We buy workshop equipment for a region's public vehicle fleets: police, ambulance and council cars.
Our fitters lift wheels by hand all through the tyre season. We invite designs for an overhead, hand-guided air manipulator that grips and carries car wheels lying flat.

1. Volume is 150 stations a year. The price aim is €16,000 each, without erection.
2. Wheels are 580 to 720 mm across, 185 to 245 mm wide and weigh up to 40 kg. The rated payload below the gripper is 88 kg.
3. The grip must hold three times the weight of a 40 kg wheel.
4. Lift travel is 1,800 mm at 500 mm/s. Wheels lie on surfaces 200 to 1,300 mm above the floor. A standing fitter must reach the handles and grip controls at both heights.
5. The wheel must reach every point from 650 to 2,700 mm from the mounting axis, all the way round.
6. A steady push of 60 N must move a 40 kg wheel anywhere in that area.
7. It hangs from our existing hangers: underside 3,600 mm above the floor, four M16 studs on a 200 mm circle, and an opening on the axis 155 mm across and 120 mm high. A hanger takes 350 kg and a tilting moment of 6 kN m, payload included. Outside the opening nothing may rise above the underside.
8. An air pipe ends in that opening with a G3/8 thread: 7 bar, dry, 800 Nl/min. There is no electric supply.
9. EN 14238 applies. A hanging wheel must never be released. If air fails or a hose tears, load and arm stay where they are.
10. The halls are indoors, with grit and wet tyres. We tender spares separately, so bearings, seals and valves must be standard or catalogue items.
11. The maker is a sheet-metal and machining firm with no money for dies or moulds.

# The design

**What the hanger and the wheel ask for**

I expect a tool of about 52 kg, so the ropes or arm must lift 88 + 52 = 140 kg, or 1,373 N. At 3.0 m of reach that makes 4.1 kN m at the hanger. The links add somewhat under 1 kN m by estimate, so I design for 5. Weight far out is costly twice: it tilts the hanger, and the fitter has to swing it.

**Getting 1,800 mm of lift below a ceiling**

A rigid parallelogram arm would need a pivot 900 mm below the hanger, about which its 1,450 mm link swings 38 degrees up and down. Its end would come down to head height, and move 310 mm inward at both ends of the lift. A balancer hung at the arm's tip would work, but its 25 kg or so adds 0.7 kN m and must be started and stopped with every push.

So the arm has two level links, 1,550 and 1,450 mm long, and the load hangs on ropes. The lift cylinder lies inside the first link, about 0.9 m from the slew axis instead of 3. The number of rope falls follows from that link, a 150 mm square tube 1,400 mm long with 142 mm clear inside:

- Two falls need 900 mm of stroke. Cylinder and moving sheaves together then need more than 1,800 mm.
- Eight falls need 11.0 kN at the piston. At 7 bar and 85% efficiency that is a bore of 155 mm, which is too wide.
- Four falls need 450 mm and 5.5 kN. A 125 mm bore with a 25 mm rod has 11,781 mm², which gives 7.0 kN on the same terms.

Two 4 mm ropes run side by side, and either alone breaks at about seven times the load. Full speed moves the piston at 125 mm/s and takes about 500 Nl/min at 4.7 bar. The air fuses shut at 600, between that and what the pipe can give.

**An elbow that stays where it is left**

The ropes cross the elbow between two guide sheaves close to its axis. They still try to unfold the arm: up to 6.6 N m at 75 degrees of fold, and about 30 N m at full fold with a 40 kg wheel. A drag pad set to hold 36 N m would solve this, but would cost 55 N of push at 2.7 m even with an empty tool.

Instead the pad holds only 8 N m. Beyond 75 degrees a cam on the rope guide works a valve that puts the lift's own pressure on the elbow brake. With a 40 kg wheel that adds about (955 − 130) N × 0.4 × 87 mm = 29 N m. The hold grows with the load, so nothing has to be reset when the load changes.

**Links, slew bearings and clamp**

The second link is a 70 × 5 mm tube in S355. Its root gusset ends 1.205 m short of the load, and the ropes pull back 0.093 m above the tube's axis. So the tube is bent with 1,373 N × (1.205 − 0.093) m; over 15,500 mm³ that is 99 MPa.

The slew spindle runs in two taper roller bearings, 32014 X and 32013 X, with their centres 113 mm apart. The moment loads them with at most 5 kN m / 0.113 m = 44 kN, well inside their static ratings of about 153 and 127 kN. The first link is clamped under the spindle by four M12 bolts. The pair that resists tilting sees 27 kN and is tightened to 46.

A hollow spindle with a rotary union brings in the air, so slewing is endless. The elbow folds 159 degrees one way and 141 the other. The link's end is a wedge, so that the second link can lie close beside it.

**Holding a wheel by its tread**

Wheel centres and spokes differ from car to car, but every wheel has a tread. Two jaws with two upright fingers each close on it. Two separate cylinders wouldn't keep the jaws centred, so one cylinder pulls one jaw and a pinion between two racks moves the other.

On a 720 mm wheel a 63 mm bore with a 20 mm rod presses the four fingers with 2.0 kN. At a friction of 0.5 that holds a 40 kg wheel only 2.5 times. An 80 mm bore gives 3.2 kN and four times. The soft finger sleeves turn, so a wheel met off centre slides to the middle. Each has a steel tube inside with a short bush in either end, because a bush as long as the 97 mm roller would have to be turned to our own drawing.

The cylinder pulls beside the rails. Its rod therefore works through a floating joint, and dowel pins hold the carriages and jaw blocks against the side load.

**Letting go only on the ground**

The gripper hangs on four sprung pins with 2 mm of travel. The springs give 285 to 320 N and lift the empty gripper of 232 N. A wheel draws it down, and a small valve in the collar then stays shut. Only when the weight is off can the jaws open, 0.8 s later. Closing and release each need a button on both sides.

A blocking valve on the lift cylinder traps its air when supply or hose fails. A one-litre reservoir behind its own non-return valve then sets both brakes: 125 N m at the slew and 70 at the elbow. The jaw cylinder has its own check valve. All logic is air valves from the catalogue.

**Hoses across four moving axes**

From the union the air runs down the spindle and through a short hanging loop to the cabinet behind the slew axis. A 20 mm conduit follows both links and passes an eye under the elbow pin. A coil of 10.5 turns round the ropes takes four lines down to the tool. The tool swivel passes them on between five O-rings, so the tool also turns without end.

**Making 150 a year without dies**

At this volume and price nearly everything is sawn, laser-cut, folded, turned, milled and welded. Plates stay flat, and boxes are folded trays. Welding distorts bearing seats, so the hubs carry 0.4 mm of stock there and the ceiling flange 1 mm; both are machined afterwards. Sheaves are turned acetal. The selector housing would need a mould, so it is printed in nylon powder. The valve box door and the tool's covers are aluminium, since each kilogram on the tool is taken from the payload.

Turned bronze bushes would be spares to our own drawings, so all plain bushes are wrapped ones to ISO 3547. In the pinion and under the rope guide two sit end to end. On 16 mm rods such bushes would leave the lift's fork hardly any play, and it could jam between its two guides and the piston rod. The guide rods are therefore ground to 15.8 mm.

**Assembly and service**

The lift drive is built on the bench and slid into the beam from the rear. The beam is clamped under the spindle, then come second link, rope guide, ropes, cabinet and tool. The ropes go in before the cabinet, which covers their anchor nuts. The drive comes out the same way once the ropes are undone at the tool and the cabinet, its brackets and two axle screws are off. The slew brake sits on two screws of its own, so it can be changed while the arm stays clamped.

**Check against the brief**

1. Price: not costed; parts and hours must be added up before release. The die-free pieces, the single gripper cylinder and the beam that doubles as the drive's housing serve it.
2. Wheels: met. The fingers close to 543 mm and open to 768, and end less than 140 mm below the rests, so they clear the surface even under a 185 mm wide wheel. Payload: only just balanced, as the weight selector ends at 4.7 bar, or 5.54 kN at the piston against 5.49. The hand force that friction then asks for must be worked out, and the selector's range widened if it is too high.
3. Grip: four times by calculation; friction on wet tyres is to be tested.
4. Lift: met for travel. The rests come down to 322 mm above the floor, or 344 at full fold, and the narrowest wheel on the lowest surface has its top at 385. There is a grip button at 1.04 m with the narrowest wheel on the lowest surface and at 1.74 m with the widest on the highest, so a standing fitter reaches it and the handle beside it. Speed: to be tested.
5. Reach: met, 560 to 3,000 mm. Folded the other way, the least radius is about 1,000 mm.
6. Push: the last degrees of fold take (36 + 30) N m / 1.45 m = 46 N by estimate, and just beyond 75 degrees it is about the same; to be tested.
7. Hanger: bolt circle and opening met; the union stands 36 mm up in it, and nothing else of ours rises above the flange. Mass is estimated at 175 to 192 kg, at most 280 with payload, and the moment at 5 kN m; the mass is to be weighed.
8. Air: met, about 500 of the 800 Nl/min and nothing electric.
9. EN 14238: not met while the tool can jump as described below. Release and air loss: to be tested. Torn hose: missed at the elbow brake. If its tube tears at full fold, the pad's 8 N m faces about 30 from the ropes and the arm swings open. That brake needs springs that set it, or a valve that traps its air.
10. Spares: met. Rolling bearings, plain bushes, seals and valves are all catalogue items. Grit and wet: not shown; the jaws' racks and rails are unplated steel, so their wear and rust must be tested.
11. Tooling: met, no dies or moulds.

Besides the elbow brake, there is one weak spot I can't accept: if a 40 kg wheel is torn from the jaws, trapped air brakes the tool, but I estimate that it still jumps 0.49 m at up to 1.4 m/s. After the whole payload it would be 0.75 m. That can strike the fitter at the handles, so no station may be released until the lift has a device that stops its piston on overspeed, and has passed a test with the whole payload torn off. The drive fills the beam from end to end, so room for the device has still to be found. The model doesn't have this device yet.

Two other limits break no need of the brief. Near full stretch a straight pull hardly bends the elbow, so the fitter must push sideways; at 2.7 m it still takes at most (8 + 6.6) N m / 0.65 m = 22 N. The tool also takes more than a third of the lifting capacity.

design.py (build123d, millimetres) builds the pieces and their assembly, and ends with product, the parts list, where each made piece names the folder of its shop programs. Its other words: bodies: what moves as one, the first standing still; joins: how the copies of a body hold; joints: a tree, each at 0 in the pose drawn; stops: copies that meet at the end of a range; couples: gears, screws, belts and cables; followers: pushed along until they touch; springs: their two ends; cables: drawn only; order: each copy with the way it comes from, and how far; show: about six seconds of the product at work; stands: false if it is held, hung or bolted down; mounted: what a wall, door or bench holds; slings: cloth or cord fast to two bodies; carries: the load of its use; yearly: how many are made in a year; spec: the ratings, loads, sizes and flows of such a product; drives: what moves each axis; tools: tool points with their payload; tolerances: datums, sizes and fits that matter, by piece. Part 1 of 6:

FILE: design.py
"""Overhead pneumatic rope manipulator with a concentric gripper for car wheels."""
import math

from build123d import *


# ---------------------------------------------------------------- Sizes
# Heights are measured from the first link's centre line.
LINK_1, LINK_2 = 1550, 1450
ELBOW_ANGLE, TOOL_ANGLE = 103, 39
FOLD_NEAR, FOLD_FAR = 159, 141  # 300 degrees in all, least radius 560
LIFT, FALLS = 1800, 4
STROKE = LIFT / FALLS

# Threads: ISO metric coarse and ISO 228 pipe threads
G18, G14, G38 = 9.73, 13.16, 16.66
PITCH = {4: 0.7, 5: 0.8, 6: 1, 8: 1.25, 10: 1.5, 12: 1.75, 16: 2, G18: 0.907, G14: 1.337, G38: 1.337}
CORE = {4: 3.3, 5: 4.2, 6: 5, 8: 6.8, 10: 8.5, 12: 10.2, 16: 14, G18: 8.8, G14: 11.8, G38: 15.25}
CLEAR = {4: 4.5, 5: 5.5, 6: 6.6, 8: 9, 10: 11, 12: 13.5, 16: 18}
WELD_PLAY, PIVOT_HOLE, G18_DEPTH = 0.3, 12.5, 9
CUP_PRESS, CONE_PRESS, RING_PRESS = 0.04, 0.025, 0.02  # interference of bearing seats: P7, m6 and N7
SEAT_STOCK, FACE_STOCK = 0.4, 1  # left on bearing seats and on the ceiling flange until they are welded

# Slew unit
FLANGE_D, FLANGE_T, FLANGE_TOP, FLANGE_CIRCLE, FLANGE_TURN = 240, 15, 370, 200, 62
HUB_D, HUB_Z, HUB_SPIGOT, HUB_SKIRT, HUB_WAIST = 130, 190, 122, 126, 94
DISC_D, DISC_T, TRACK_BORE, TRACK_T, TRACK_CIRCLE, TRACK_SCREWS = 350, 8, 290, 3, 324, 12
LOWER_BEARING, LOWER_BEARING_Z = (70, 110, 25), 202  # ISO 355 32014 X
UPPER_BEARING, UPPER_BEARING_Z = (65, 100, 23), 316  # ISO 355 32013 X
SLEW_NUT_Z, SLEW_NUT, SLEW_NUT_PITCH = UPPER_BEARING_Z + UPPER_BEARING[2], (65, 85, 14), 2
NECK_D, NECK_PORT_Z, SPINDLE_END_D, SPINDLE_THREAD_TOP, SPINDLE_TOP, SEAL_T = 80, 168, 60, 355, 368, 10
SPINDLE_COLLAR_D, SPINDLE_COLLAR_T, SHOULDER_R = 95, 8, 1.5
UNION_INLET = (0, 34, 25)  # above the flange, in the opening of the site's hanger
CLAMP_L, CLAMP_W, HEAD_Z, HEAD_T, LOWER_PLATE_T = 220, 204, 115, 25, 15
HEAD_TOP = HEAD_Z + HEAD_T
TIE_X, TIE_Y = 92, 84
SPACER_L, SPACER_W, SPACER_Y, SPACER_SCREW_X, STRIP_T = 210, 20, 65, 60, 4

# Brake cylinder, alike on both joints; heights from its bracket
BRAKE_BORE, BRAKE_TUBE, BRAKE_SQUARE, BRAKE_TIE, BRAKE_ROD = 63, 70, 80, 32, 20
BRAKE_BASE_T, BRAKE_GUIDE_T, BRAKE_RECESS, BRAKE_BARREL_L, BRAKE_PORT_Z = 20, 10, 2, 49, 9
BRAKE_FLOOR, BRAKE_BASE_SEAT, BRAKE_GUIDE_SEAT = BRAKE_BASE_T - BRAKE_RECESS, BRAKE_TUBE + 0.2, BRAKE_TUBE + 0.1
BARREL_RING, BARREL_LIP_D, BARREL_LIP_H = (67, 1.5), 66, 1.15
BRAKE_ROOF = BRAKE_FLOOR + BRAKE_BARREL_L
BRAKE_PISTON_T, BRAKE_HEIGHT, BRAKE_GAP, BRAKE_BRACKET_T = 14, 90, 1.5, 10
PAD_D, PAD_T, PAD_SOCKET, PAD_WEB, LINING_T, LINING_BORE = 56, 10, 3, 3.5, 3, 16
PAD_Z = BRAKE_HEIGHT - BRAKE_GAP - LINING_T - PAD_T
SPRING_D, SPRING_WIRE, SPRING_COILS, SPRING_FREE = 30, 2.8, 4, 52  # 130 N, twice what the piston's O-ring takes to break away
SPRING_L = BRAKE_ROOF - BRAKE_FLOOR - BRAKE_PISTON_T
SLEW_BRAKE_X, ELBOW_BRAKE_X, BRAKE_FOOT_Y = 158, -87, 48
TRACK_Z = HEAD_TOP + BRAKE_BRACKET_T + BRAKE_HEIGHT
DISC_Z = TRACK_Z + TRACK_T

# First link
BEAM, BEAM_WALL, BEAM_R, BEAM_REAR, BEAM_FRONT = 150, 4, 8, -170, 1230
HALF = BEAM / 2
LOWER_PLATE_Z = -HALF - STRIP_T - LOWER_PLATE_T
SHEAVE_SLOT_X, SHEAVE_SLOT_W = -6, 28
SIGHT_SLOT_X, SIGHT_SLOT_W = (290, 450), 44  # under the rope cover, to look at the falls and the fork's sheaves
NOSE_ANGLE, NOSE_T, NOSE_R = 180 - FOLD_NEAR, 4, 10
NOSE_APEX = HALF / math.tan(math.radians(NOSE_ANGLE))
BUFFER_D, BUFFER_T, BUFFER_WEB, BUFFER_FROM_APEX = 38, 20, 4, 172  # the screw's head lies 11 deep; 140 kg at 0.5 m/s squeezes a buffer by 6
BUFFER_POST_L, BUFFER_SUNK, BUFFER_ROOM, BUFFER_CUP_D, BUFFER_CUP_FLOOR = 75.5, 10, 44, 50, 8
TONGUE_T, TONGUE_REAR, UPPER_TONGUE_R, LOWER_TONGUE_R, TONGUE_SCREW = 8, 1175, 64, 116, (50, 55)
EYE_X, EYE_Z, EYE_ROD, EYE_R, EYE_FOOT_R, EYE_FOOT, EYE_LEG, EYE_LEAN = 440, 46, 10, 27, 12, 12, 32, 15
COVER_W, COVER_H, COVER_T, COVER_TOP, COVER_REAR, COVER_FRONT = 100, 20, 2, 128, 112, 1436
BRIDGE_X, BRIDGE_T, BRIDGE_W, BRIDGE_WINDOW, COVER_SCREW_Y = (230, 1430), 10, 95, 72, 42  # at full fold the ropes run 30 off the middle
ARM_CLIP_X, FOREARM_CLIP_X, CLIP_DROP, CLIP_STUD, SWIVEL_EYE_DROP, CONDUIT_D = (300, 825), (560, 900, 1270), 17, 4, 24, 20
BRACKET_T, BRACKET_TOP, BRACKET_FRONT, BRACKET_WING = 4, 142, -102, 118
BRACKET_SCREWS = [(-155, 55), (-118, 55), (-155, -55)]

# Lift drive inside the first link
ROPE_D, ROPE_Y, GROOVE_W, SHEAVE_LIP = 4, 5, 4.6, 4
TWIN_FLANK, SINGLE_FLANK = 22.5, 30  # grooves of 45 and 60 degrees, 1.6 ropes deep; the ropes run in 2.1 and 3.2 degrees askew at most (ISO 16625: 4)
SHEAVE_D, EXIT_SHEAVE_D, GUIDE_SHEAVE_D, TWIN_W, SINGLE_W = 100, 160, 80, 22, 16
SHEAVE_BEARING, GUIDE_BEARING = (20, 42, 12), (12, 32, 10)  # ISO 15: 6004 and 6201
AXLE_D, AXLE_PLAY, RING_T = SHEAVE_BEARING[0], 0.02, 8
SINGLE_Y = SHEAVE_BEARING[2] + RING_T
END_PLAY = 0.2
# The beam's walls and the fork's bar stand less than a rope's thickness from the sheaves' rims, so that slack ropes stay in.
FIXED_X, FIXED_Z, MOVING_X, AXLE_BOLT_HOLE = -66, 15, 545, 10.2
DRIVE_W, AXLE_SLEEVE_L = 139, 15
ANCHOR_REAR, ANCHOR_L, ANCHOR_W, ANCHOR_H, ANCHOR_SOCKET, ANCHOR_HOSE_Z, ANCHOR_HOSE_D = -98, 133, 28, 130, 17, -36, 16
ANCHOR_SHIM_L, ANCHOR_SHIM_T = 112, HALF - BEAM_WALL - DRIVE_W / 2
ANCHOR_BAR, ANCHOR_BAR_Z, ANCHOR_SCREW_Z, DEAD_END_Y = (130, 36, 10), 44, 35, 33
GUIDE_ROD_D, GUIDE_ROD_Y, GUIDE_BUSH = 15.8, (DRIVE_W - ANCHOR_W) / 2, (16, 18, 25)  # the rods are ground 0.2 under the bushes' bore, so that the fork doesn't jam
FORK_REAR, FORK_GAP_X, FORK_BAR, FORK_CHEEK_T, FORK_WING_Y, FORK_H, FORK_R, FORK_SPACER_T, FORK_WASHER_T = -22, 57.5, 30, 8, 68.5, 40, 8.5, 5, 4
FORK_PITCH = SHEAVE_BEARING[2] + FORK_SPACER_T
FORK_SHEAVE_Y = [FORK_SPACER_T + SHEAVE_BEARING[2] / 2 + k * FORK_PITCH for k in range(2)]
FORK_INNER_Y = FORK_SHEAVE_Y[1] + SHEAVE_BEARING[2] / 2 + FORK_WASHER_T + END_PLAY
FORK_FRONT, FORK_CHEEK_Y = FORK_GAP_X + FORK_BAR, FORK_INNER_Y + FORK_CHEEK_T
FORK_BUSH_HOLE = FORK_FRONT - FORK_GAP_X + FORK_R + 2
LIFT_BORE, LIFT_TUBE, LIFT_ROD, LIFT_TIE, LEAD_IN_D, LEAD_IN_L = 125, 132, 25, 54, 127, 3.5
ROD_PLAY, ROD_NECK_D, ROD_NECK_L, SPANNER_HOLE = 0.1, 22, 10, 5  # 0.08 of play is left when the rod is chromed
LIFT_PLATE_T, LIFT_HEAD_X, LIFT_HEAD_RIM, LIFT_HEAD_L, LIFT_END_RIM, LIFT_END_L = 10, 660, 18, 35, 6, 18
LIFT_PORT, ROD_BUSH, ROD_SEAL_D, ROD_SEAL_T, VENT_FUSE_L = (-34, -34), (25, 28, 20), 33, 6, 36
LIFT_SPIGOT_D, LIFT_RING, LIFT_RING_ROOT, LIFT_RING_W, END_RING_Z = LIFT_BORE - 0.2, (119, 3), LIFT_BORE - 4.8, 4, 5
PISTON_SEAL, BURST_VALVE_L, BLOCKING_INLET, BLOCKING_PILOT = (115, LIFT_BORE, 7), 32, (30, 0, 34), (30, 14, 28)
PISTON_L, CUSHION_T, PISTON_RING_Z, BAND_Z, BAND_W, BAND_T, HEAD_RING_Z = 36, 3, 9, 20, 10, 1.5, 27
PISTON_X = LIFT_HEAD_X + LIFT_HEAD_L + CUSHION_T + STROKE
LIFT_END_X = PISTON_X + PISTON_L + CUSHION_T
BARREL_X = LIFT_HEAD_X + LIFT_HEAD_RIM
BARREL_L = LIFT_END_X + LIFT_END_L - LIFT_END_RIM - BARREL_X
ROD_X, ROD_THREAD, ROD_STUD = MOVING_X + FORK_GAP_X + 2, 42, 21
ROD_L = PISTON_X + ROD_STUD - ROD_X
GUIDE_ROD_X = FIXED_X + ANCHOR_REAR + ANCHOR_L - ANCHOR_SOCKET
GUIDE_ROD_L = LIFT_HEAD_X - LIFT_PLATE_T - GUIDE_ROD_X
TERMINAL_L, TERMINAL_THREAD, TERMINAL_FLATS, TERMINAL_TAIL, TERMINAL_IN_CAP = 80, 40, 6, 18, 22

# Elbow and second link
ELBOW_HUB_D, ELBOW_HUB_H, ELBOW_SEAT_Z = 90, 140, 49
ELBOW_BEARING = (40, 68, 19)  # ISO 355 32008 X
PIN_HEAD_D, PIN_TOP, PIN_FOOT, ELBOW_NUT, ELBOW_NUT_PITCH, PIN_WASHER_T = 64, 88, -99, (30, 45, 9), 1.5, 4
PIN_SPANNER_CIRCLE, SHIELD_D, SHIM_T = 52, 84, 1  # shims are drawn at their nominal thickness and picked at assembly
GUSSET_L, GUSSET_H, GUSSET_T = 200, 44, 8
DRAG_ANGLE, DRAG_R, DRAG_BLOCK, DRAG_GAP, DRAG_BORE, DRAG_BORE_L = 55, 80, (52, 32, 44), 3, 24, 28
DRAG_PAD_D, DRAG_PAD_T, DRAG_SPRINGS, DRAG_SEAT_T, DRAG_SCREW_L = DRAG_BORE - 0.2, 10, (11.2, 22.5, 12), 4, 35
STEM_D, STEM_L, STEM_COLLAR, STEM_SPIGOT, STEM_BUSH_D = 20, 40, 2, 14, 23  # two bushes of 20 end to end
CARRIER_D, CARRIER_T, KEEPER_T, GUIDE_RING_T = 118, 6, 3, 7
CAM_BASE_D, CAM_RAMP, FOLD_SWITCH = 112, 10, 75  # the carrier's rim is a cam that lets the fold valve go at this angle of the elbow
FOLD_VALVE, FOLD_VALVE_X, FOLD_SCREW, FOLD_NIPPLE_Y = (40, 24, 12), -68, (-30, 7.5), 4
FOLD_STEM_D, FOLD_STEM_L, FOLD_STEM_Z, FOLD_ROLLER_D, FOLD_TRAVEL, NIPPLE_D, NIPPLE_L = 5, 22, 4, 8, 3.5, 3, 6
GUIDE_Y = GUIDE_SHEAVE_D / 2 + SHEAVE_LIP + 0.5  # the rims stand 1 apart, so that each rope is shut in its own pair of grooves
CARRIER_Z = PIN_TOP + STEM_COLLAR
GUIDE_AXLE_L = GUIDE_BEARING[2] + 2 * GUIDE_RING_T
ROPE_Z = CARRIER_Z + CARRIER_T + GUIDE_AXLE_L / 2
TUBE_D, TUBE_WALL, TUBE_Z, TUBE_REAR, TUBE_FRONT, TUBE_CAP_T = 70, 5, 15, 32, 1320, 6
TIP_X, TIP_Z = LINK_2 - SHEAVE_D / 2, ROPE_Z - SHEAVE_D / 2
TIP_FRONT_T, CHEEK_T, CHEEK_Y = 3, 5, SHEAVE_BEARING[2] / 2 + RING_T + END_PLAY
CHEEK_LOW, CHEEK_TOP, CHEEK_FRONT, CHEEK_KNEE, CHEEK_BROW = TUBE_Z - TUBE_D / 2 - TIP_Z, 54, 70, 10, 44  # from the tip sheave
HOOD_T, HOOD_REAR, HOOD_SKIRT, HOOD_SCREWS = 1.5, -90, 22, [(-75, 42), (35, 42)]
COIL_TOP_D, COIL_TOP_T, FAIRLEAD_T, FAIRLEAD_SCREW_Y = 150, 4, 12, 30
COIL_TOP_Z = TUBE_Z - TUBE_D / 2 - COIL_TOP_T
COIL_R, COIL_HOSE, COIL_TURNS, COIL_EYE_ANGLE = 68, 16, 10.5, 150

# Tool swivel
SWIVEL_D, SWIVEL_Z, SWIVEL_H, SWIVEL_CIRCLE, SWIVEL_BORE, SWIVEL_SPIGOT = 70, -279, 42, 54, 20.2, 42
COIL_PLATE_D, COIL_PLATE_T, SWIVEL_CAP_H, SWIVEL_CAP_ROOF, TERMINAL_Y = 156, 4, 42, 10, 9
COIL_PLATE_Z = SWIVEL_Z + SWIVEL_H
SWIVEL_CAP_Z = COIL_PLATE_Z + COIL_PLATE_T
SWIVEL_TOP = SWIVEL_CAP_Z + SWIVEL_CAP_H
THRUST_BEARING, THRUST_Z, SWIVEL_NUT, SWIVEL_NUT_PITCH = (20, 35, 10), -234, (20, 32, 8), 1  # ISO 104 51104
SWIVEL_BEARING, SWIVEL_BEARING_Z = (20, 27, 4), (SWIVEL_Z, THRUST_Z - 5)  # ISO 15: 6704; the pair takes the tilt, under 20 N m as the body hangs free
SWIVEL_RING_ROOT = 16.7  # greased O-rings, squeezed 12% in a honed bore (ISO 3601-2); the nylon coil holds the body against their drag
SHAFT_D, SHAFT_FOOT, SHAFT_TOP, AIR_OUT_Z = 36, -339, -215, -288
AIR_GROOVE_D, AIR_HOLE, AIR_BORE_R, AIR_BORE_L, AIR_PITCH, SHAFT_PLUG, SHAFT_PLUG_DEPTH, PORT_DEPTH = 17, 3, 4.9, 70, 7.5, 6, 8, 12
SWIVEL_RING_Z = [SWIVEL_Z + SWIVEL_BEARING[2] + 3 + k * AIR_PITCH for k in range(5)]
# Supply, load pilot, run line and lowering line: the height of each groove, the angles of its ports in the body and in the shaft
PASSAGES = [(ring + AIR_PITCH / 2, body, shaft) for ring, body, shaft in zip(SWIVEL_RING_Z, (90, 0, -90, 180), (-90, 0, 180, 90))]

# Tool: x runs from the handles to the counterweight, with the mast at 0
HANG, TRIM_D = 76, 16  # the trim screw sets HANG between 0 and 80; the tool hangs level at 68 when empty and at 48 with the wheel
CRADLE_Z, CRADLE_T, CRADLE_W, CRADLE_X, CRADLE_BOLT_X, LUG_T, LUG_W, TRIM_Z = -350, 10, 46, (-108, 68), 33, 10, 38, -322
MAST_D, MAST_WALL, MAST_FOOT, MAST_PLATE_T = 30, 4, -870, 8
MAST_TOP = CRADLE_Z - MAST_PLATE_T
FOOT_SQUARE, FOOT_BOLT, FOOT_SPACER_T = 80, 29, 15
CLEVIS_HEAD_Z = MAST_FOOT - 2 * MAST_PLATE_T - FOOT_SPACER_T
CLEVIS_Z, CLEVIS_TONGUE_T, CLEVIS_LUG_T = -950, 20, 8
CLEVIS_GAP = CLEVIS_TONGUE_T + 2 * SHIM_T
COLLAR_D, COLLAR_Z, COLLAR_H, COLLAR_SCREW = 104, -1009, 27, (22, 31)
# The gripper hangs on four sprung pins in the collar: they lift it when it is empty, and a wheel's weight draws it down onto their shoulders
HANGER_TRAVEL, HANGER_BUSH, HANGER_STOP_D, HANGER_HEAD_T, HANGER_POCKET_D, HANGER_POCKET_L = 2, (12, 14, 15), 16, 4, 22, 9
HANGER_SPRING_D, HANGER_SPRING_WIRE, HANGER_SPRING_COILS, HANGER_SPRING_L, HANGER_SPRING_FREE = 21, 1.8, 3.5, 14, 32.5  # 285 to 320 N in all; the gripper weighs 232
HANGER_PIN_D, HANGER_PIN_L = 11, COLLAR_H + HANGER_TRAVEL - HANGER_POCKET_L  # the pins stand 0.5 clear of their bushes, and only keep the gripper from turning
# One post guides it, in a bush in the collar and another in the gripper's base
GUIDE_POST_AT, GUIDE_POST_BUSH, GUIDE_POST_D, GUIDE_POST_L, GUIDE_POST_HEAD, GUIDE_POST_POCKET = (-36, 2), (16, 18, 10), 15.9, 105, (24, 4), (26, 4.5)
COLLAR_BORE, COLLAR_HOSE_D, COLLAR_HOSE_Z, BRIDGE_SCREW, SET_DOWN_VALVE, SET_DOWN_SCREW_X, TOMMY_HOLE = 40, 10, 19, (40, 20), (32, 14, 21), 11, 4
SET_DOWN_NIPPLE_X = (-3.2, 0, 3.2)  # outlet to the feeler, outlet to the valve box, inlet
CLEVIS_FLOOR = COLLAR_Z + COLLAR_H + HANGER_TRAVEL + MAST_PLATE_T
SPLIT, SPLIT_W, SPLIT_SCREW_Y = 1, 65, 23
SADDLE_Z, SADDLE_H, SADDLE_L, SADDLE_CAP_L, SADDLE_SCREW_Z = -484, 36, 55, 20, 10
CARRIER_PLATE_T, BOX_SCREW = 6, (45, 55)
OUTRIGGER_Z, BLOCK_H, BLOCK_L, BLOCK_BOLT_Z, BLOCK_FLANGE_T = -753, 80, 25, 29, 6
BLOCK_FACE = SPLIT + BLOCK_L + BLOCK_FLANGE_T
SQUARE, SQUARE_WALL, SQUARE_R, OUTRIGGER_END, EXTENSION_END, SLIDE_CLAMP_X = 30, 2, 3, -272, -160, -238
PLATE_L, PLATE_W, PLATE_T, PLATE_BOLT = 64, 58, 5, (24, 20)
EXTENSION_Z = OUTRIGGER_Z + SQUARE
BOSS_L, WEIGHT_D, WEIGHT_T, WEIGHT_X, WEIGHT_ROD_END = 48, 150, 20, 164, 250
HANDLE_X, HANDLE_Y, HANDLE_TOP, HANDLE_FOOT = -452, 245, -330, -1065
BOW_D, BOW_WALL, BOW_R, BOW_LEG, POST_SHORT = 22, 2.5, 35, 45, 3
BOW_SLEEVE_D, BOW_SLEEVE_L, POST_PLUG_T, POST_PLUG_Z = 10, 23, 10, -23
GRIP_D, GRIP_WALL, SLEEVE_D, GRIP_FROM_BOW = 25, 1.3, 29, 32  # the grips are shut in between the bows' bends
GRIP_L = HANDLE_TOP - HANDLE_FOOT - 2 * GRIP_FROM_BOW
POST_L = HANDLE_TOP - HANDLE_FOOT - 2 * POST_SHORT
CHANNEL_X, CHANNEL_Y, CHANNEL_Z, CHANNEL_L, CHANNEL_W, CHANNEL_D, CHANNEL_T = -418, 200, -684, 634, 44, 68, 2
CHANNEL_END_T, CHANNEL_SCREW_X, CHANNEL_SCREW_Z, STAY_T, STAY_SCREW_Z = 3, 28, (-249, -83, 83, 249), 4, 306
GRIP_BUTTON_Z, RELEASE_BUTTON_Z, BUTTON_D, BUTTON_L = 230, 274, 22, 36
SELECTOR_Y, SELECTOR_Z, SELECTOR_W, SELECTOR_H, SELECTOR_D, SELECTOR_WALL = -78, -776, 90, 190, 56, 3
SELECTOR_EAR_Z, SELECTOR_EAR_T, SELECTOR_SCREW, LID_T, LID_HOLE = -14, 8, (36, 62), 2, (14, 8)
KNOB_D, DIAL_SCREW_X = 30, 21
SELECTOR_TOP_HOLE, SIGNAL_HOLE_D, SIGNAL_TOP_X, SIGNAL_BACK_Z = (0, SELECTOR_H / 2, 30), 10, -25, 50
DIAL_D, DIAL_T, DIAL_Z, DIAL_TICKS, DIAL_START, DIAL_SWEEP, TICK, STOP_BUTTON_Z = 80, 2, -28, 12, 135, 270, (30, 37), 52
DIAL_STEP = DIAL_SWEEP / (DIAL_TICKS - 1)  # 8 kg a tick, from the empty tool to the whole payload

# Gripper
TYRE_D, TYRE_W, RIM_D, RIM_FLANGE_D, BEAD_Z = 688, 235, 406, 440, 101  # ETRTO 235/60 R16
JAW_SHUT, JAW_OPEN = -92, 48  # the fingers press 3 into a tyre of 550 and clear one of 750 by 9
BASE_Z, BASE_T, BASE_L, BASE_W, PILLAR, BRIDGE_PLATE_T = -1084, 10, 308, 90, (29, 52), 12
BASE_TOP = BASE_Z + BASE_T
PILLAR_D, PILLAR_BORE, PILLAR_L = 12, 8.5, COLLAR_Z - BRIDGE_PLATE_T - BASE_TOP
RAIL, RAIL_Y, RAIL_X, RAIL_L, RAIL_PITCH, RAIL_SYSTEM_H, RAIL_RACE_Z, RAIL_SINK = 15, 24, -50, 300, 60, 28, 8, 5.3  # ISO 12090 size 15
CARRIAGE_X, CARRIAGE_L, CARRIAGE_W, CARRIAGE_H, CARRIAGE_HOLE, CARRIAGE_CAP = (29, 125), 61, 34, 23.7, 13, 11
RAIL_HOLES = [RAIL_X + RAIL_PITCH * (k + 0.5) for k in range(RAIL_L // RAIL_PITCH)]
# The cylinder pulls beside the rails, so each rail lies between two shoulders of its rack, and carriages and jaw blocks are pinned
RAIL_SEAT_W, RAIL_SHOULDER_H = RAIL + 0.05, 3
DOWEL_D, DOWEL_L, DOWEL_PRESS, CARRIAGE_DOWEL_IN, BLOCK_DOWEL_IN, DOWEL_ROOM, BLOCK_DOWEL = 5, 16, 0.02, 6, 9, 2, (276, 36)
DOWEL_HOLE = DOWEL_D - DOWEL_PRESS
MODULE, PINION_TEETH, PRESSURE_ANGLE, BACKLASH, PINION_BORE, PINION_PIN_D, PINION_POST_D = 1.5, 18, 20, 0.1, 12, 10, 13
PINION_BUSH_L = 12  # two end to end; the upper one stands out of the pinion and keeps it down
PINION_R = MODULE * PINION_TEETH / 2
RACK_X, RACK_W, RACK_T, RACK_GAPS, RACK_SCREW_Y = -60, 25, 20, (-12, 22), 26
RACK_Z, RACK_Y = BASE_TOP + RAIL_SYSTEM_H, PINION_R - MODULE
JAW_BLOCK_X, JAW_BLOCK, JAW_SCREW_X, JAW_COVER_T, JAW_COVER_H, JAW_COVER_SCREW_X = 250, 50, (264, 288), 3, 49, (150, 205)
JAW_END = JAW_BLOCK_X + JAW_BLOCK
YOKE_T, REST_T, REST_SCREW = 12, 20, (262, 62)
YOKE_Z = RACK_Z + RACK_T - JAW_BLOCK - YOKE_T
FINGER_Y, FINGER_D, FINGER_L, FINGER_SPIGOT, FINGER_SLEEVE_D, FINGER_SLEEVE_L = 200, 28, 152, 18, 32, 95
FINGER_BUSH, FINGER_TUBE = (18, 20, 20), (20, 24, FINGER_SLEEVE_L + 2)  # the sleeves roll, so that a wheel met aside slides to the middle
FEELER_AT, FEELER_THREAD, FEELER_H, FEELER_PIN_D, FEELER_TRAVEL = (281, -62), 12, 30, 8, 8
FINGER_X = math.sqrt((TYRE_D / 2 + FINGER_SLEEVE_D / 2 - 0.5) ** 2 - FINGER_Y ** 2)
JAW_CYLINDER_X, JAW_CYLINDER_Y, JAW_CYLINDER_Z, JAW_CYLINDER_D, JAW_CYLINDER_L = 95, 111, -1040, 89, 248
MOUNT_T, MOUNT_SCREW, MOUNT_HEEL_Y, ROD_LUG_X, JAW_PORT = 12, (25, 25), 77, 282, (-270, 0, 22)
JAW_BORE, JAW_ROD, JAW_CYLINDER_HEAD, JAW_PISTON_T, JAW_PILOT_D = 80, 25, 40, 28, 40
JAW_THREAD, JAW_THREAD_L, JAW_NUT_T, JAW_NUT_FLATS = 20, 40, 10, 30
FLOAT_D, FLOAT_L, FLOAT_STUD, FLOAT_SOCKET = 53, 72, 35, 26  # the floating joint between rod and lug
FLOAT_X = ROD_LUG_X - FLOAT_L - JAW_CYLINDER_X
JAW_SHOULDER_X = FLOAT_X + FLOAT_SOCKET - JAW_THREAD_L
GUARD_L, GUARD_W, GUARD_H, GUARD_TOP, GUARD_T, GUARD_SCREW_Y = 320, 98, 72, -993.5, 1.5, 36
TYRE_TOP = YOKE_Z - REST_T

# Cabinet and valve box (width, height, depth); in their frames z runs from the back to the door
CABINET_SIZE, CABINET_X, CABINET_Z, CABINET_HINGE_Y = (340, 420, 162), -200, 10, 125
VALVE_BOX_SIZE, VALVE_BOX_HINGE_Y = (190, 250, 102), 78
SHEET_T, DOOR_D, DOOR_GAP, DOOR_LAP, HINGE_OUT, HINGE_SCREW, LOCK_IN, LOCK_D, KEEPER_SHEET, BUMPER_T = 1.5, 18, 2, 1, 6, 8, 42, 16, 2, 3
LANYARD_D, LANYARD_R, LANYARD_CENTRE, LANYARD_START, LANYARD_SWEEP, KNOT_D = 3, 62, (-30, 113), 108, 288, 9
DOOR_SWINGS = (100, 180)  # the cabinet's door to its lanyard, the valve box's to its hinges' stop
CABINET_SCREWS = [(x, y) for x in (-103, 103) for y in (-60, 115)]
STANDOFF_L, PANEL_T, GROMMET_HOLE, PORT_H = 20, SHEET_T, 20, 8
PANEL_Z = SHEET_T + STANDOFF_L
CONDUIT_HOLE, LIFT_HOSE_HOLE, BRAKE_HOSE_HOLE, TOOL_HOSE_HOLE = (0, -122), (GUIDE_ROD_Y, ANCHOR_HOSE_Z - CABINET_Z), (-140, 140), (72, -96)
SUPPLY_HOLE, SUPPLY_HOSE_D, RESERVOIR_AT, RESERVOIR_D, RESERVOIR_H, RESERVOIR_PORT = (-10, 60), 14, (-98, 68), 80, 220, 14
MEMBRANE_HOLE, DRAIN_HOLE, SPARE_D, CABINET_SPARE, VALVE_BOX_SPARES = 70, (-24, 112), 8, (36, -99), [(0, -108), (0, 96)]
TRUNK_HOLE, JAW_HOSE_HOLE, HANDLE_HOSE_HOLE, TRUNK_D = (38, 34), (42, 78), (-40, 45), 32
# Bought fittings: where their hoses leave
FITTING_L, ELBOW_OUTLET, EXHAUST_INLET, GLAND_L, GLAND_THREAD, HOSE_CLIP_EYE = 24, (20, 0, 13), (18, -26, 20), 28, 10, (11, 0, 6.5)
TIE_W, LOOP_SLEEVE_L, BOWL_L, BOWL_NIPPLE = 9, 16, 90, 14
# Valves: (length, width, height), distance of their two screws, places of their ports, which are all drawn on one face
VALVES = {
    "Filter regulator": ((64, 56, 50), 46, (-20, 0, 20)),
    "Non-return valve": ((60, 30, 30), 32, (-18, 18)),
    "Manifold": ((120, 20, 20), 100, (-48, -24, 0, 24, 48)),
    "Balance regulator": ((56, 44, 40), 36, (-20, 20)),
    "Shuttle valve": ((56, 20, 22), 36, (-18, 0, 18)),
    "Relay valve": ((70, 56, 50), 50, (-24, -8, 8, 24)),  # inlet, pilot, two outlets
    "Lowering valve": ((64, 30, 34), 40, (-20, 0, 20)),  # inlet, outlet, pilot
    "Flow fuse": ((50, 22, 22), 30, (-16, 16)),
    "Run valve": ((64, 24, 30), 40, (-21, -7, 7, 21)),  # pilot, outlet, inlet, outlet
    "Brake valve": ((64, 24, 30), 40, (-21, -7, 7, 21)),  # pilot, outlet, inlet, outlet
    "Jaw valve": ((86, 24, 30), 45, (-35, -21, -7, 7, 21, 35)),  # pilot and two outlets to close, inlet, outlet and pilot to open
    "Memory valve": ((76, 24, 30), 44, (-28, -14, 0, 14, 28)),  # pilot to reset, outlet, inlet, outlet, pilot to set
    "Interlock valve": ((76, 24, 30), 44, (-28, -14, 0, 14, 28)),  # outlet to lower, inlet, two outlets to release, pilot
    "Restart valve": ((76, 24, 30), 44, (-28, -14, 0, 14, 28)),  # pilot, outlet, inlet, two outlets
    "Delay valve": ((50, 22, 26), 30, (-16, 16)),
    "Two-pressure valve": ((56, 20, 22), 36, (-18, 0, 18)),
    "Threshold valve": ((56, 24, 28), 16, (-21, -7, 7, 21)),  # inlet, the sensed line in and out, outlet
    "Two-hand valve": ((60, 30, 30), 40, (-21, -7, 7, 21)),  # two inlets, two outlets
}

# ---------------------------------------------------------------- Frames
X, Y, Z = Vector(1, 0, 0), Vector(0, 1, 0), Vector(0, 0, 1)
STANDING, HANGING = (Align.CENTER, Align.CENTER, Align.MIN), (Align.CENTER, Align.CENTER, Align.MAX)
SIDES = (-1, 1)


def facing(at, way, x_dir=None):
    """A place whose z points along way."""
    way = Vector(way)
    return Plane(Vector(at), x_dir or (Y if abs(way.X) > 0.9 else X), way).location


def corners(x, y):
    return [(i * x, j * y) for i in SIDES for j in SIDES]


def radial(angle, r=1, z=0):
    return Vector(r, 0, z).rotate(Axis.Z, angle)


def circle_points(d, count, start=0):
    return [(d / 2 * math.cos(a), d / 2 * math.sin(a)) for a in (math.radians(start + 360 * k / count) for k in range(count))]


def nose_face(side):
    """The buffer's seat on a flank of the nose, in the nose's frame."""
    return Pos(NOSE_APEX, 0, TUBE_Z) * Rot(0, 0, -side * NOSE_ANGLE) * facing((-BUFFER_FROM_APEX, 0, 0), side * Y)


# Two of a brake's corner screws hold it to its bracket; the other two keep it shut while it is off.
BRAKE_MOUNTS, BRAKE_TIES = ([(end * BRAKE_TIE, side * BRAKE_TIE) for side in SIDES] for end in SIDES)
TONGUE_HOLES = circle_points(200, 12, 180)[:3]
ARM = Pos(0, 0, TYRE_W - TYRE_TOP)
ELBOW = ARM * Pos(LINK_1, 0, 0)
GUIDE = ELBOW * Rot(0, 0, ELBOW_ANGLE / 2)
FOREARM = ELBOW * Rot(0, 0, ELBOW_ANGLE)
TIP = FOREARM * Pos(TIP_X, 0, TIP_Z)
ROPES = FOREARM * Pos(LINK_2, 0, 0)
SWIVEL = ROPES * Rot(0, 0, TOOL_ANGLE - ELBOW_ANGLE)
TOOL = SWIVEL * Pos(HANG, 0, 0)
JAWS = [TOOL, TOOL * Rot(0, 0, 180)]
BRAKES = [ARM * Pos(SLEW_BRAKE_X, 0, HEAD_TOP + BRAKE_BRACKET_T), FOREARM * facing((ELBOW_BRAKE_X, 0, BRAKE_HEIGHT - HALF), -Z)]
BUFFER_SEATS = [ARM * Pos(BEAM_FRONT, 0, 0) * nose_face(side) for side in SIDES]
BUFFERS = [BUFFER_SEATS[0] * Pos(0, 0, -BUFFER_SUNK), BUFFER_SEATS[1] * Pos(0, 0, BUFFER_POST_L)]
FIXED_AXLE, MOVING_AXLE, TIP_AXLE = ARM * facing((FIXED_X, 0, FIXED_Z), Y), ARM * facing((MOVING_X, 0, 0), Y), TIP * facing((0, 0, 0), Y)
SINGLE_SHEAVES = [axle * Pos(0, 0, side * y) for axle, places in ((FIXED_AXLE, [SINGLE_Y]), (MOVING_AXLE, FORK_SHEAVE_Y)) for y in places for side in SIDES]
ROPE_SHEAVES = [*SINGLE_SHEAVES, FIXED_AXLE, TIP_AXLE]
ANCHOR_BAR_X = FIXED_X + ANCHOR_REAR - ANCHOR_BAR[2]
DRAG = FOREARM * Rot(0, 0, DRAG_ANGLE) * Pos(DRAG_R, 0, -HALF)
FOLD_SENSOR = ELBOW * Pos(FOLD_VALVE_X, 0, HALF + TONGUE_T)
FOLD_SCREWS = [(FOLD_SCREW[0], side * FOLD_SCREW[1]) for side in SIDES]
GUIDE_SHEAVES = [GUIDE * Pos(0, side * GUIDE_Y, ROPE_Z) for side in SIDES]
CABINET = ARM * facing((CABINET_X, 0, CABINET_Z), -X, -Y)
VALVE_BOX = TOOL * facing((SPLIT + SADDLE_L + CARRIER_PLATE_T, 0, SADDLE_Z), X, -Y)
BOXES = [(CABINET, CABINET_SIZE, CABINET_HINGE_Y), (VALVE_BOX, VALVE_BOX_SIZE, VALVE_BOX_HINGE_Y)]
DOORS = [box * facing((0, 0, d + DOOR_GAP + DOOR_D), -Z) for box, (w, h, d), y in BOXES]
HINGES = [box * Pos(w / 2 + HINGE_OUT, side * y, d + DOOR_GAP / 2) for box, (w, h, d), y in BOXES for side in SIDES]
LOCKS = [box * Pos(LOCK_IN - w / 2, 0, d + DOOR_GAP + DOOR_D - SHEET_T) for box, (w, h, d), y in BOXES]
CHANNELS = [TOOL * facing((CHANNEL_X, side * CHANNEL_Y, CHANNEL_Z), -side * Z) for side in SIDES]
SELECTOR = TOOL * facing((HANDLE_X + SQUARE / 2, SELECTOR_Y, SELECTOR_Z), X)
BOWS = [TOOL * Pos(HANDLE_X, 0, HANDLE_TOP), TOOL * facing((HANDLE_X, 0, HANDLE_FOOT), -Z)]
JAW_CYLINDER = TOOL * Pos(JAW_CYLINDER_X, JAW_CYLINDER_Y, JAW_CYLINDER_Z)
DOWELS = [*(jaw * facing((BLOCK_DOWEL[0], side * BLOCK_DOWEL[1], YOKE_Z + YOKE_T + BLOCK_DOWEL_IN), -Z) for jaw in JAWS for side in SIDES),
          *(jaw * facing((x, RAIL_Y, BASE_TOP + CARRIAGE_DOWEL_IN), -Z) for jaw in JAWS for x in CARRIAGE_X)]
HANGERS = [TOOL * Pos(x, y, COLLAR_Z + HANGER_POCKET_L) for x, y in corners(*COLLAR_SCREW)]
GUIDE_POST = TOOL * Pos(*GUIDE_POST_AT, CLEVIS_FLOOR - MAST_PLATE_T)
POST_BUSHES = [TOOL * Pos(*GUIDE_POST_AT, z) for z in (COLLAR_Z + COLLAR_H - GUIDE_POST_POCKET[1] - GUIDE_POST_BUSH[2], BASE_Z)]
FINGER_TIPS = [jaw * Pos(FINGER_X, side * FINGER_Y, YOKE_Z - FINGER_L) for jaw in JAWS for side in SIDES]
FEELER = JAWS[1] * Pos(*FEELER_AT, YOKE_Z + YOKE_T)
TERMINALS = [*(ARM * facing((ANCHOR_BAR_X - TERMINAL_TAIL, side * DEAD_END_Y, SHEAVE_D / 2), X) for side in SIDES),
             *(ROPES * Pos(0, side * TERMINAL_Y, SWIVEL_TOP - TERMINAL_IN_CAP) for side in SIDES)]
# Tube clamps: the outer face of the plate under the bolt heads, and the length that they grip
TUBE_CLAMPS = [(TOOL * Pos(SLIDE_CLAMP_X, 0, EXTENSION_Z + SQUARE / 2 + PLATE_T), 2 * SQUARE + 2 * PLATE_T),
               (TOOL * facing((HANDLE_X - SQUARE / 2 - PLATE_T, 0, EXTENSION_Z), -X, Z), SQUARE + 2 * PLATE_T),
               (TOOL * facing((HANDLE_X - SQUARE / 2 - PLATE_T, 0, SELECTOR_Z + SELECTOR_EAR_Z), -X, Z), SQUARE + 2 * PLATE_T + SELECTOR_EAR_T)]


def on_axis(x):
    """A place on the lift cylinder's axis."""
    return ARM * facing((x, 0, 0), X)


def on_floor(size, at, side):
    """A place on the outside of a box's end wall, z outward."""
    return facing((at[0], side * size[1] / 2, at[1]), side * Y)


LANYARD = CABINET * on_floor(CABINET_SIZE, LANYARD_CENTRE, 1) * facing((0, 0, -SHEET_T), -Z)
LANYARD_ENDS = [radial(LANYARD_START + angle, LANYARD_R) for angle in (0, LANYARD_SWEEP)]
LANYARD_SEATS = [(LANYARD_CENTRE[0] + end.X, LANYARD_CENTRE[1] + end.Y) for end in LANYARD_ENDS]
# Where the valves sit, by their job: (kind, place in the frame of their box)
PANEL_VALVES = {job: (kind, Pos(x, y, PANEL_Z + PANEL_T)) for job, kind, x, y in [
    ("manifold", "Manifold", -10, 75), ("empty balance", "Balance regulator", -58, 135), ("shuttle", "Shuttle valve", 28, 122),
    ("relay", "Relay valve", 0, 20), ("fuse", "Flow fuse", -4, -28), ("run", "Run valve", -12, -64), ("brakes", "Brake valve", 50, 165),
    ("lift check", "Non-return valve", 74, 28), ("lowering", "Lowering valve", 76, -12), ("elbow shuttle", "Shuttle valve", 62, -75)]}
CABINET_VALVES = {"filter": ("Filter regulator", facing((CABINET_SIZE[0] / 2 - SHEET_T, 70, 88), -X, Z)),
                  "brake check": ("Non-return valve", facing((90, SHEET_T - CABINET_SIZE[1] / 2, 130), Y))}
TOOL_VALVES = {"jaws": ("Jaw valve", facing((VALVE_BOX_SIZE[0] / 2 - SHEET_T, -41, 58), -X, Z)),
               "threshold": ("Threshold valve", facing((VALVE_BOX_SIZE[0] / 2 - SHEET_T, 24, 74), -X, Z)),
               "tool manifold": ("Manifold", Pos(-22, -92, SHEET_T)), "grip": ("Two-hand valve", Pos(-45, -33, SHEET_T)),
               "release": ("Two-hand valve", Pos(-45, 33, SHEET_T)), "both sides": ("Two-pressure valve", Pos(0, 66, SHEET_T)),
               **{job: (kind, facing((SHEET_T - VALVE_BOX_SIZE[0] / 2, y, z), X, Z)) for job, kind, y, z in (
                   ("jaw shuttle", "Shuttle valve", -65, 54), ("reset shuttle", "Shuttle valve", 0, 50),
                   ("interlock", "Interlock valve", 64, 60), ("memory", "Memory valve", 92, 54))},
               **{job: (kind, facing((x, side * (VALVE_BOX_SIZE[1] / 2 - SHEET_T), 86), -side * Y)) for job, kind, x, side in (
                   ("restart shuttle", "Shuttle valve", -45, -1), ("restart", "Restart valve", 30, -1), ("delay", "Delay valve", -2, 1))}}
ALL_VALVES = {job: (kind, box * place) for box, valves in ((CABINET, PANEL_VALVES), (CABINET, CABINET_VALVES), (VALVE_BOX, TOOL_VALVES))
              for job, (kind, place) in valves.items()}
# Fittings in walls: the outer face with z outward, and the wall's thickness
GLANDS = [(CABINET * facing(CONDUIT_HOLE, -Z), SHEET_T), *((VALVE_BOX * on_floor(VALVE_BOX_SIZE, at, 1), SHEET_T) for at in (JAW_HOSE_HOLE, HANDLE_HOSE_HOLE)),
          *((TOOL * Pos(CHANNEL_X + CHANNEL_D / 2, side * CHANNEL_Y, CHANNEL_Z + CHANNEL_L / 2 + CHANNEL_END_T), CHANNEL_END_T) for side in SIDES),
          (SELECTOR * facing(SELECTOR_TOP_HOLE, Y), SELECTOR_WALL)]
TRUNK_GLANDS = [(VALVE_BOX * on_floor(VALVE_BOX_SIZE, TRUNK_HOLE, 1), SHEET_T), (SELECTOR * Pos(*LID_HOLE, SELECTOR_D + LID_T), LID_T)]
GROMMETS = [CABINET * facing(LIFT_HOSE_HOLE, -Z), CABINET * facing(BRAKE_HOSE_HOLE, -Z), VALVE_BOX * facing(TOOL_HOSE_HOLE, -Z),
            CABINET * Pos(*LIFT_HOSE_HOLE, PANEL_Z + PANEL_T)]
MEMBRANE, DRAIN = (CABINET * on_floor(CABINET_SIZE, at, -1) for at in (SUPPLY_HOLE, DRAIN_HOLE))
BLACK_BUTTONS = [(channel * facing((0, 0, z), -X), CHANNEL_T) for channel in CHANNELS for z in (-GRIP_BUTTON_Z, GRIP_BUTTON_Z)]
RED_BUTTONS = [(channel * facing((0, 0, side * RELEASE_BUTTON_Z), -X), CHANNEL_T) for channel in CHANNELS for side in SIDES]
BRAKE_BUTTONS = [(channel * facing((0, 0, 0), -X), CHANNEL_T) for channel in CHANNELS]
STOP_BUTTON = (SELECTOR * facing((0, STOP_BUTTON_Z, 0), -Z), SELECTOR_WALL)
DIAL = SELECTOR * facing((0, DIAL_Z, -DIAL_T), -Z)
SUPPLY_FITTING = ARM * facing((-NECK_D / 2, 0, NECK_PORT_Z), -X)
BURST_VALVE = ARM * facing((LIFT_HEAD_X, *LIFT_PORT), -X, -Y - Z)
BLOCKING_VALVE = BURST_VALVE * Pos(0, 0, BURST_VALVE_L)
SMALL_FITTINGS = [*(ROPES * Rot(0, 0, angle) * facing((SWIVEL_D / 2, 0, z), X) for z, angle, _ in PASSAGES),
                  *(SWIVEL * Rot(0, 0, angle) * facing((SHAFT_D / 2, 0, AIR_OUT_Z), X, way) for (_, _, angle), way in zip(PASSAGES, (2 * Y - Z, -Y, Y, -Y)))]
COIL_EYE = ROPES * Rot(0, 0, COIL_EYE_ANGLE - 90) * Pos(0, COIL_R, COIL_PLATE_Z)
LOOP_SLEEVES = [ARM * Plane(at, z_dir=way).location for at, way in [((-120, 150, -126), (0, -1, -10)), ((-140, 110, -247), (-4, -6, -8)), ((-195, 50, -298), (-8, -6, 0))]]
CONDUIT_TIES = [TOOL * Plane(at, z_dir=way).location for at, way in [((-150, 50, -719), -X), ((-420, -18, -540), Z)]]
TRUNK_TIE = TOOL * Plane((-165, 14, -790), z_dir=(-10, -4, 0)).location
EXHAUST_VALVES = [brake * facing((0, BRAKE_SQUARE / 2, BRAKE_PORT_Z), Y) for brake in BRAKES]


# ---------------------------------------------------------------- Sketches and holes
def outline(points, plane=Plane.XY):
    """A polygon; a third number rounds that corner."""
    with BuildSketch(plane, mode=Mode.PRIVATE) as sketch:
        Polygon(*[p[:2] for p in points], align=None)
        for x, y, radius in (p for p in points if len(p) == 3):
            fillet(sketch.vertices().sort_by_distance((x, y, 0))[0], radius)
    return sketch.sketch


def mirrored(points):
    """Half an outline, completed about the x axis."""
    return [*points, *((p[0], -p[1], *p[2:]) for p in reversed(points))]


def half_section(points):
    """The section of a round piece from (diameter, z); a third number chamfers that corner."""
    with BuildSketch(Plane.XZ, mode=Mode.PRIVATE) as sketch:
        Polygon(*[(p[0] / 2, p[1]) for p in points], align=None)
        for d, z, size in (p for p in points if len(p) == 3):
            chamfer(sketch.vertices().sort_by_distance((d / 2, z, 0))[0], size)
    return sketch.sketch


def ring_section(bore, d, length, edge=0.4):
    return half_section([(bore, 0, edge), (d, 0, edge), (d, length, edge), (bore, length, edge)])


def groove(d, root, z, width):
    """The corners of a square groove about z, for half_section."""
    return [(d, z - width / 2), (root, z - width / 2), (root, z + width / 2), (d, z + width / 2)]


def annulus(bore, d):
    with BuildSketch(mode=Mode.PRIVATE) as sketch:
        Circle(d / 2)
        Circle(bore / 2, mode=Mode.SUBTRACT)
    return sketch.sketch


def rounded(length, width, radius, plane=Plane.XY):
    with BuildSketch(plane, mode=Mode.PRIVATE) as sketch:
        RectangleRounded(length, width, radius)
    return sketch.sketch


def hexagon(flats, z=0):
    with BuildSketch(Plane.XY.offset(z), mode=Mode.PRIVATE) as sketch:
        RegularPolygon(flats / 2, 6, major_radius=False)
    return sketch.sketch


def square_tube(size, wall, radius):
    with BuildSketch(Plane.YZ, mode=Mode.PRIVATE) as sketch:
        RectangleRounded(size, size, radius)
        RectangleRounded(size - 2 * wall, size - 2 * wall, radius - wall, mode=Mode.SUBTRACT)
    return sketch.sketch


def folded(points, t, radius, plane=Plane.XY):
    """The section of a folded sheet: points run anticlockwise along its outside, radius is the inner one."""
    path = [Vector(p) for p in points]
    left = [Z.cross(b - a).normalized() for a, b in zip(path, path[1:])]
    inward = [left[0], *((a + b) / (1 + a.dot(b)) for a, b in zip(left, left[1:])), left[-1]]
    skin = lambda line, r: [(p.X, p.Y, r) if 0 < k < len(line) - 1 else (p.X, p.Y) for k, p in enumerate(line)]
    return outline(skin(path, radius + t) + skin([p + n * t for p, n in zip(path, inward)], radius)[::-1], plane)


def through(points, d):
    """Holes along z right through the piece."""
    with Locations(*points):
        Hole(d / 2)


def drilled(points, out, d, depth, blind=False):
    """Holes into a face that looks along out; a blind one ends in the drill's point."""
    with Locations(*[facing(p, out) for p in points]):
        Cylinder(d / 2, depth, align=HANGING, mode=Mode.SUBTRACT)
        if blind:
            with Locations((0, 0, -depth)):
                Cone(0, d / 2, 0.3 * d, align=HANGING, mode=Mode.SUBTRACT)


def tapped(points, out, size, depth):
    """Blind threads, drilled three pitches deeper."""
    drilled(points, out, size, depth)
    drilled(points, out, CORE[size], depth + 3 * PITCH[size], blind=True)


def countersunk(points, out, size):
    """Through holes for ISO 10642 heads."""
    with Locations(*[facing(p, out) for p in points]):
        CounterSinkHole(CLEAR[size] / 2, 1.12 * size, counter_sink_angle=90)


def valve_screws(valves):
    """Where the screws enter the valves' mounting faces."""
    return [place * facing((side * VALVES[kind][1] / 2, 0, 0), -Z) for kind, place in valves.values() for side in SIDES]

# ---------------------------------------------------------------- Slew unit
def make_ceiling_flange(stock=0):
    with BuildPart() as piece:
        extrude(annulus(HUB_SPIGOT + WELD_PLAY, FLANGE_D), FLANGE_T + stock)
        through(circle_points(FLANGE_CIRCLE, 4), CLEAR[16])
    return piece.part


def make_slew_hub():
    top, disc = FLANGE_TOP - HUB_Z, DISC_Z + DISC_T - HUB_Z
    lower, upper = LOWER_BEARING_Z + LOWER_BEARING[2] - HUB_Z, UPPER_BEARING_Z - HUB_Z
    large, small = LOWER_BEARING[1] - CUP_PRESS, UPPER_BEARING[1] - CUP_PRESS
    with BuildPart() as piece:
        revolve(half_section([(large, 0, 1), (HUB_SKIRT, 0, 1), (HUB_SKIRT, disc), (HUB_D, disc), (HUB_D, top - FLANGE_T),
                              (HUB_SPIGOT, top - FLANGE_T), (HUB_SPIGOT, top, 1), (small, top, 1), (small, upper),
                              (HUB_WAIST, upper), (HUB_WAIST, lower), (large, lower)]), Axis.Z)
    return piece.part


def make_brake_disc():
    with BuildPart() as piece:
        extrude(annulus(HUB_SKIRT + WELD_PLAY, DISC_D), DISC_T)
        through(circle_points(TRACK_CIRCLE, TRACK_SCREWS), 4)
    return piece.part


def make_brake_track():
    with BuildPart() as piece:
        extrude(annulus(TRACK_BORE, DISC_D), TRACK_T)
        countersunk(circle_points(TRACK_CIRCLE, TRACK_SCREWS), -Z, 4)
    return piece.part


def make_spindle():
    """Hollow: the air comes down its bore and leaves at the neck. The head plate lies on its collar and is welded on both faces; z = 0 on that plate."""
    lower, upper, nut, thread_top, top = (z - HEAD_TOP for z in (LOWER_BEARING_Z, UPPER_BEARING_Z, SLEW_NUT_Z, SPINDLE_THREAD_TOP, SPINDLE_TOP))
    large, small, waist, port_depth = LOWER_BEARING[0] + CONE_PRESS, UPPER_BEARING[0] + CONE_PRESS, 67, 12
    foot = -HEAD_T - SPINDLE_COLLAR_T
    with BuildPart() as piece:
        revolve(half_section([(CORE[G38], foot), (SPINDLE_COLLAR_D, foot, 1), (SPINDLE_COLLAR_D, -HEAD_T), (NECK_D, -HEAD_T), (NECK_D, lower, 1), (large, lower),
                              (large, lower + LOWER_BEARING[2] + 2, 1), (waist, lower + LOWER_BEARING[2] + 2), (waist, upper - 4), (small, upper - 3),
                              (small, nut - 1.5), *groove(SLEW_NUT[0], SLEW_NUT[0] - 3, nut + 0.5, 4)[1:], (SLEW_NUT[0], thread_top, 1.5),
                              (SPINDLE_END_D, thread_top), (SPINDLE_END_D, top, 1), (CORE[G38], top)]), Axis.Z)
        fillet(piece.edges().filter_by_position(Axis.Z, lower - 0.1, lower + 0.1).filter_by(GeomType.CIRCLE).sort_by(SortBy.RADIUS)[0], SHOULDER_R)
        drilled([(0, 0, top)], Z, G38, port_depth)
        drilled([(0, 0, foot)], -Z, G38, port_depth)
        drilled([(-NECK_D / 2, 0, NECK_PORT_Z - HEAD_TOP)], -X, G14, port_depth)
        drilled([(-NECK_D / 2, 0, NECK_PORT_Z - HEAD_TOP)], -X, CORE[G14], NECK_D / 2)
    return piece.part


def make_head_plate():
    with BuildPart() as piece:
        extrude(rounded(CLAMP_L, CLAMP_W, 8), HEAD_T)
        through([(0, 0)], NECK_D + WELD_PLAY)
        through(corners(TIE_X, TIE_Y), CLEAR[12])
        through([(TIE_X, side * BRAKE_FOOT_Y) for side in SIDES], 10)
        countersunk([(x, y, HEAD_T) for x, y in corners(SPACER_SCREW_X, SPACER_Y)], Z, 8)
    return piece.part


def make_spacer_block():
    with BuildPart() as piece:
        Box(SPACER_L, SPACER_W, HEAD_Z - HALF - STRIP_T, align=HANGING)
        tapped([(side * SPACER_SCREW_X, 0) for side in SIDES], Z, 8, 17)
    return piece.part


def make_clamp_strip():
    """Its weld fills the beam's round corner, so that the clamp bears straight on the side wall."""
    with BuildPart() as piece:
        Box(SPACER_L, SPACER_W, STRIP_T)
    return piece.part


def make_lower_plate():
    with BuildPart() as piece:
        extrude(rounded(CLAMP_L, CLAMP_W, 8), LOWER_PLATE_T)
        through(corners(TIE_X, TIE_Y), CLEAR[12])
    return piece.part


# ---------------------------------------------------------------- Brakes
def make_slew_brake_bracket():
    """On two screws of its own, so that the brake comes off while the arm stays clamped."""
    rear, front, wide = TIE_X - SLEW_BRAKE_X - 20, BRAKE_SQUARE / 2 + 4, BRAKE_FOOT_Y + 16
    with BuildPart() as piece:
        extrude(outline(mirrored([(rear, -wide, 6), (rear + 40, -wide, 10), (front, -front, 6)])), BRAKE_BRACKET_T)
        through([(TIE_X - SLEW_BRAKE_X, side * BRAKE_FOOT_Y) for side in SIDES], CLEAR[10])
        through(BRAKE_MOUNTS, CLEAR[6])
    return piece.part


def make_elbow_brake_bracket():
    edge = BRAKE_SQUARE / 2
    with BuildPart() as piece:
        extrude(outline(mirrored([(-edge, -edge, 4), (edge + 18, -edge)])), BRAKE_BRACKET_T)
        through([(-ELBOW_BRAKE_X, 0)], ELBOW_HUB_D)
        through(BRAKE_MOUNTS, CLEAR[6])
    return piece.part
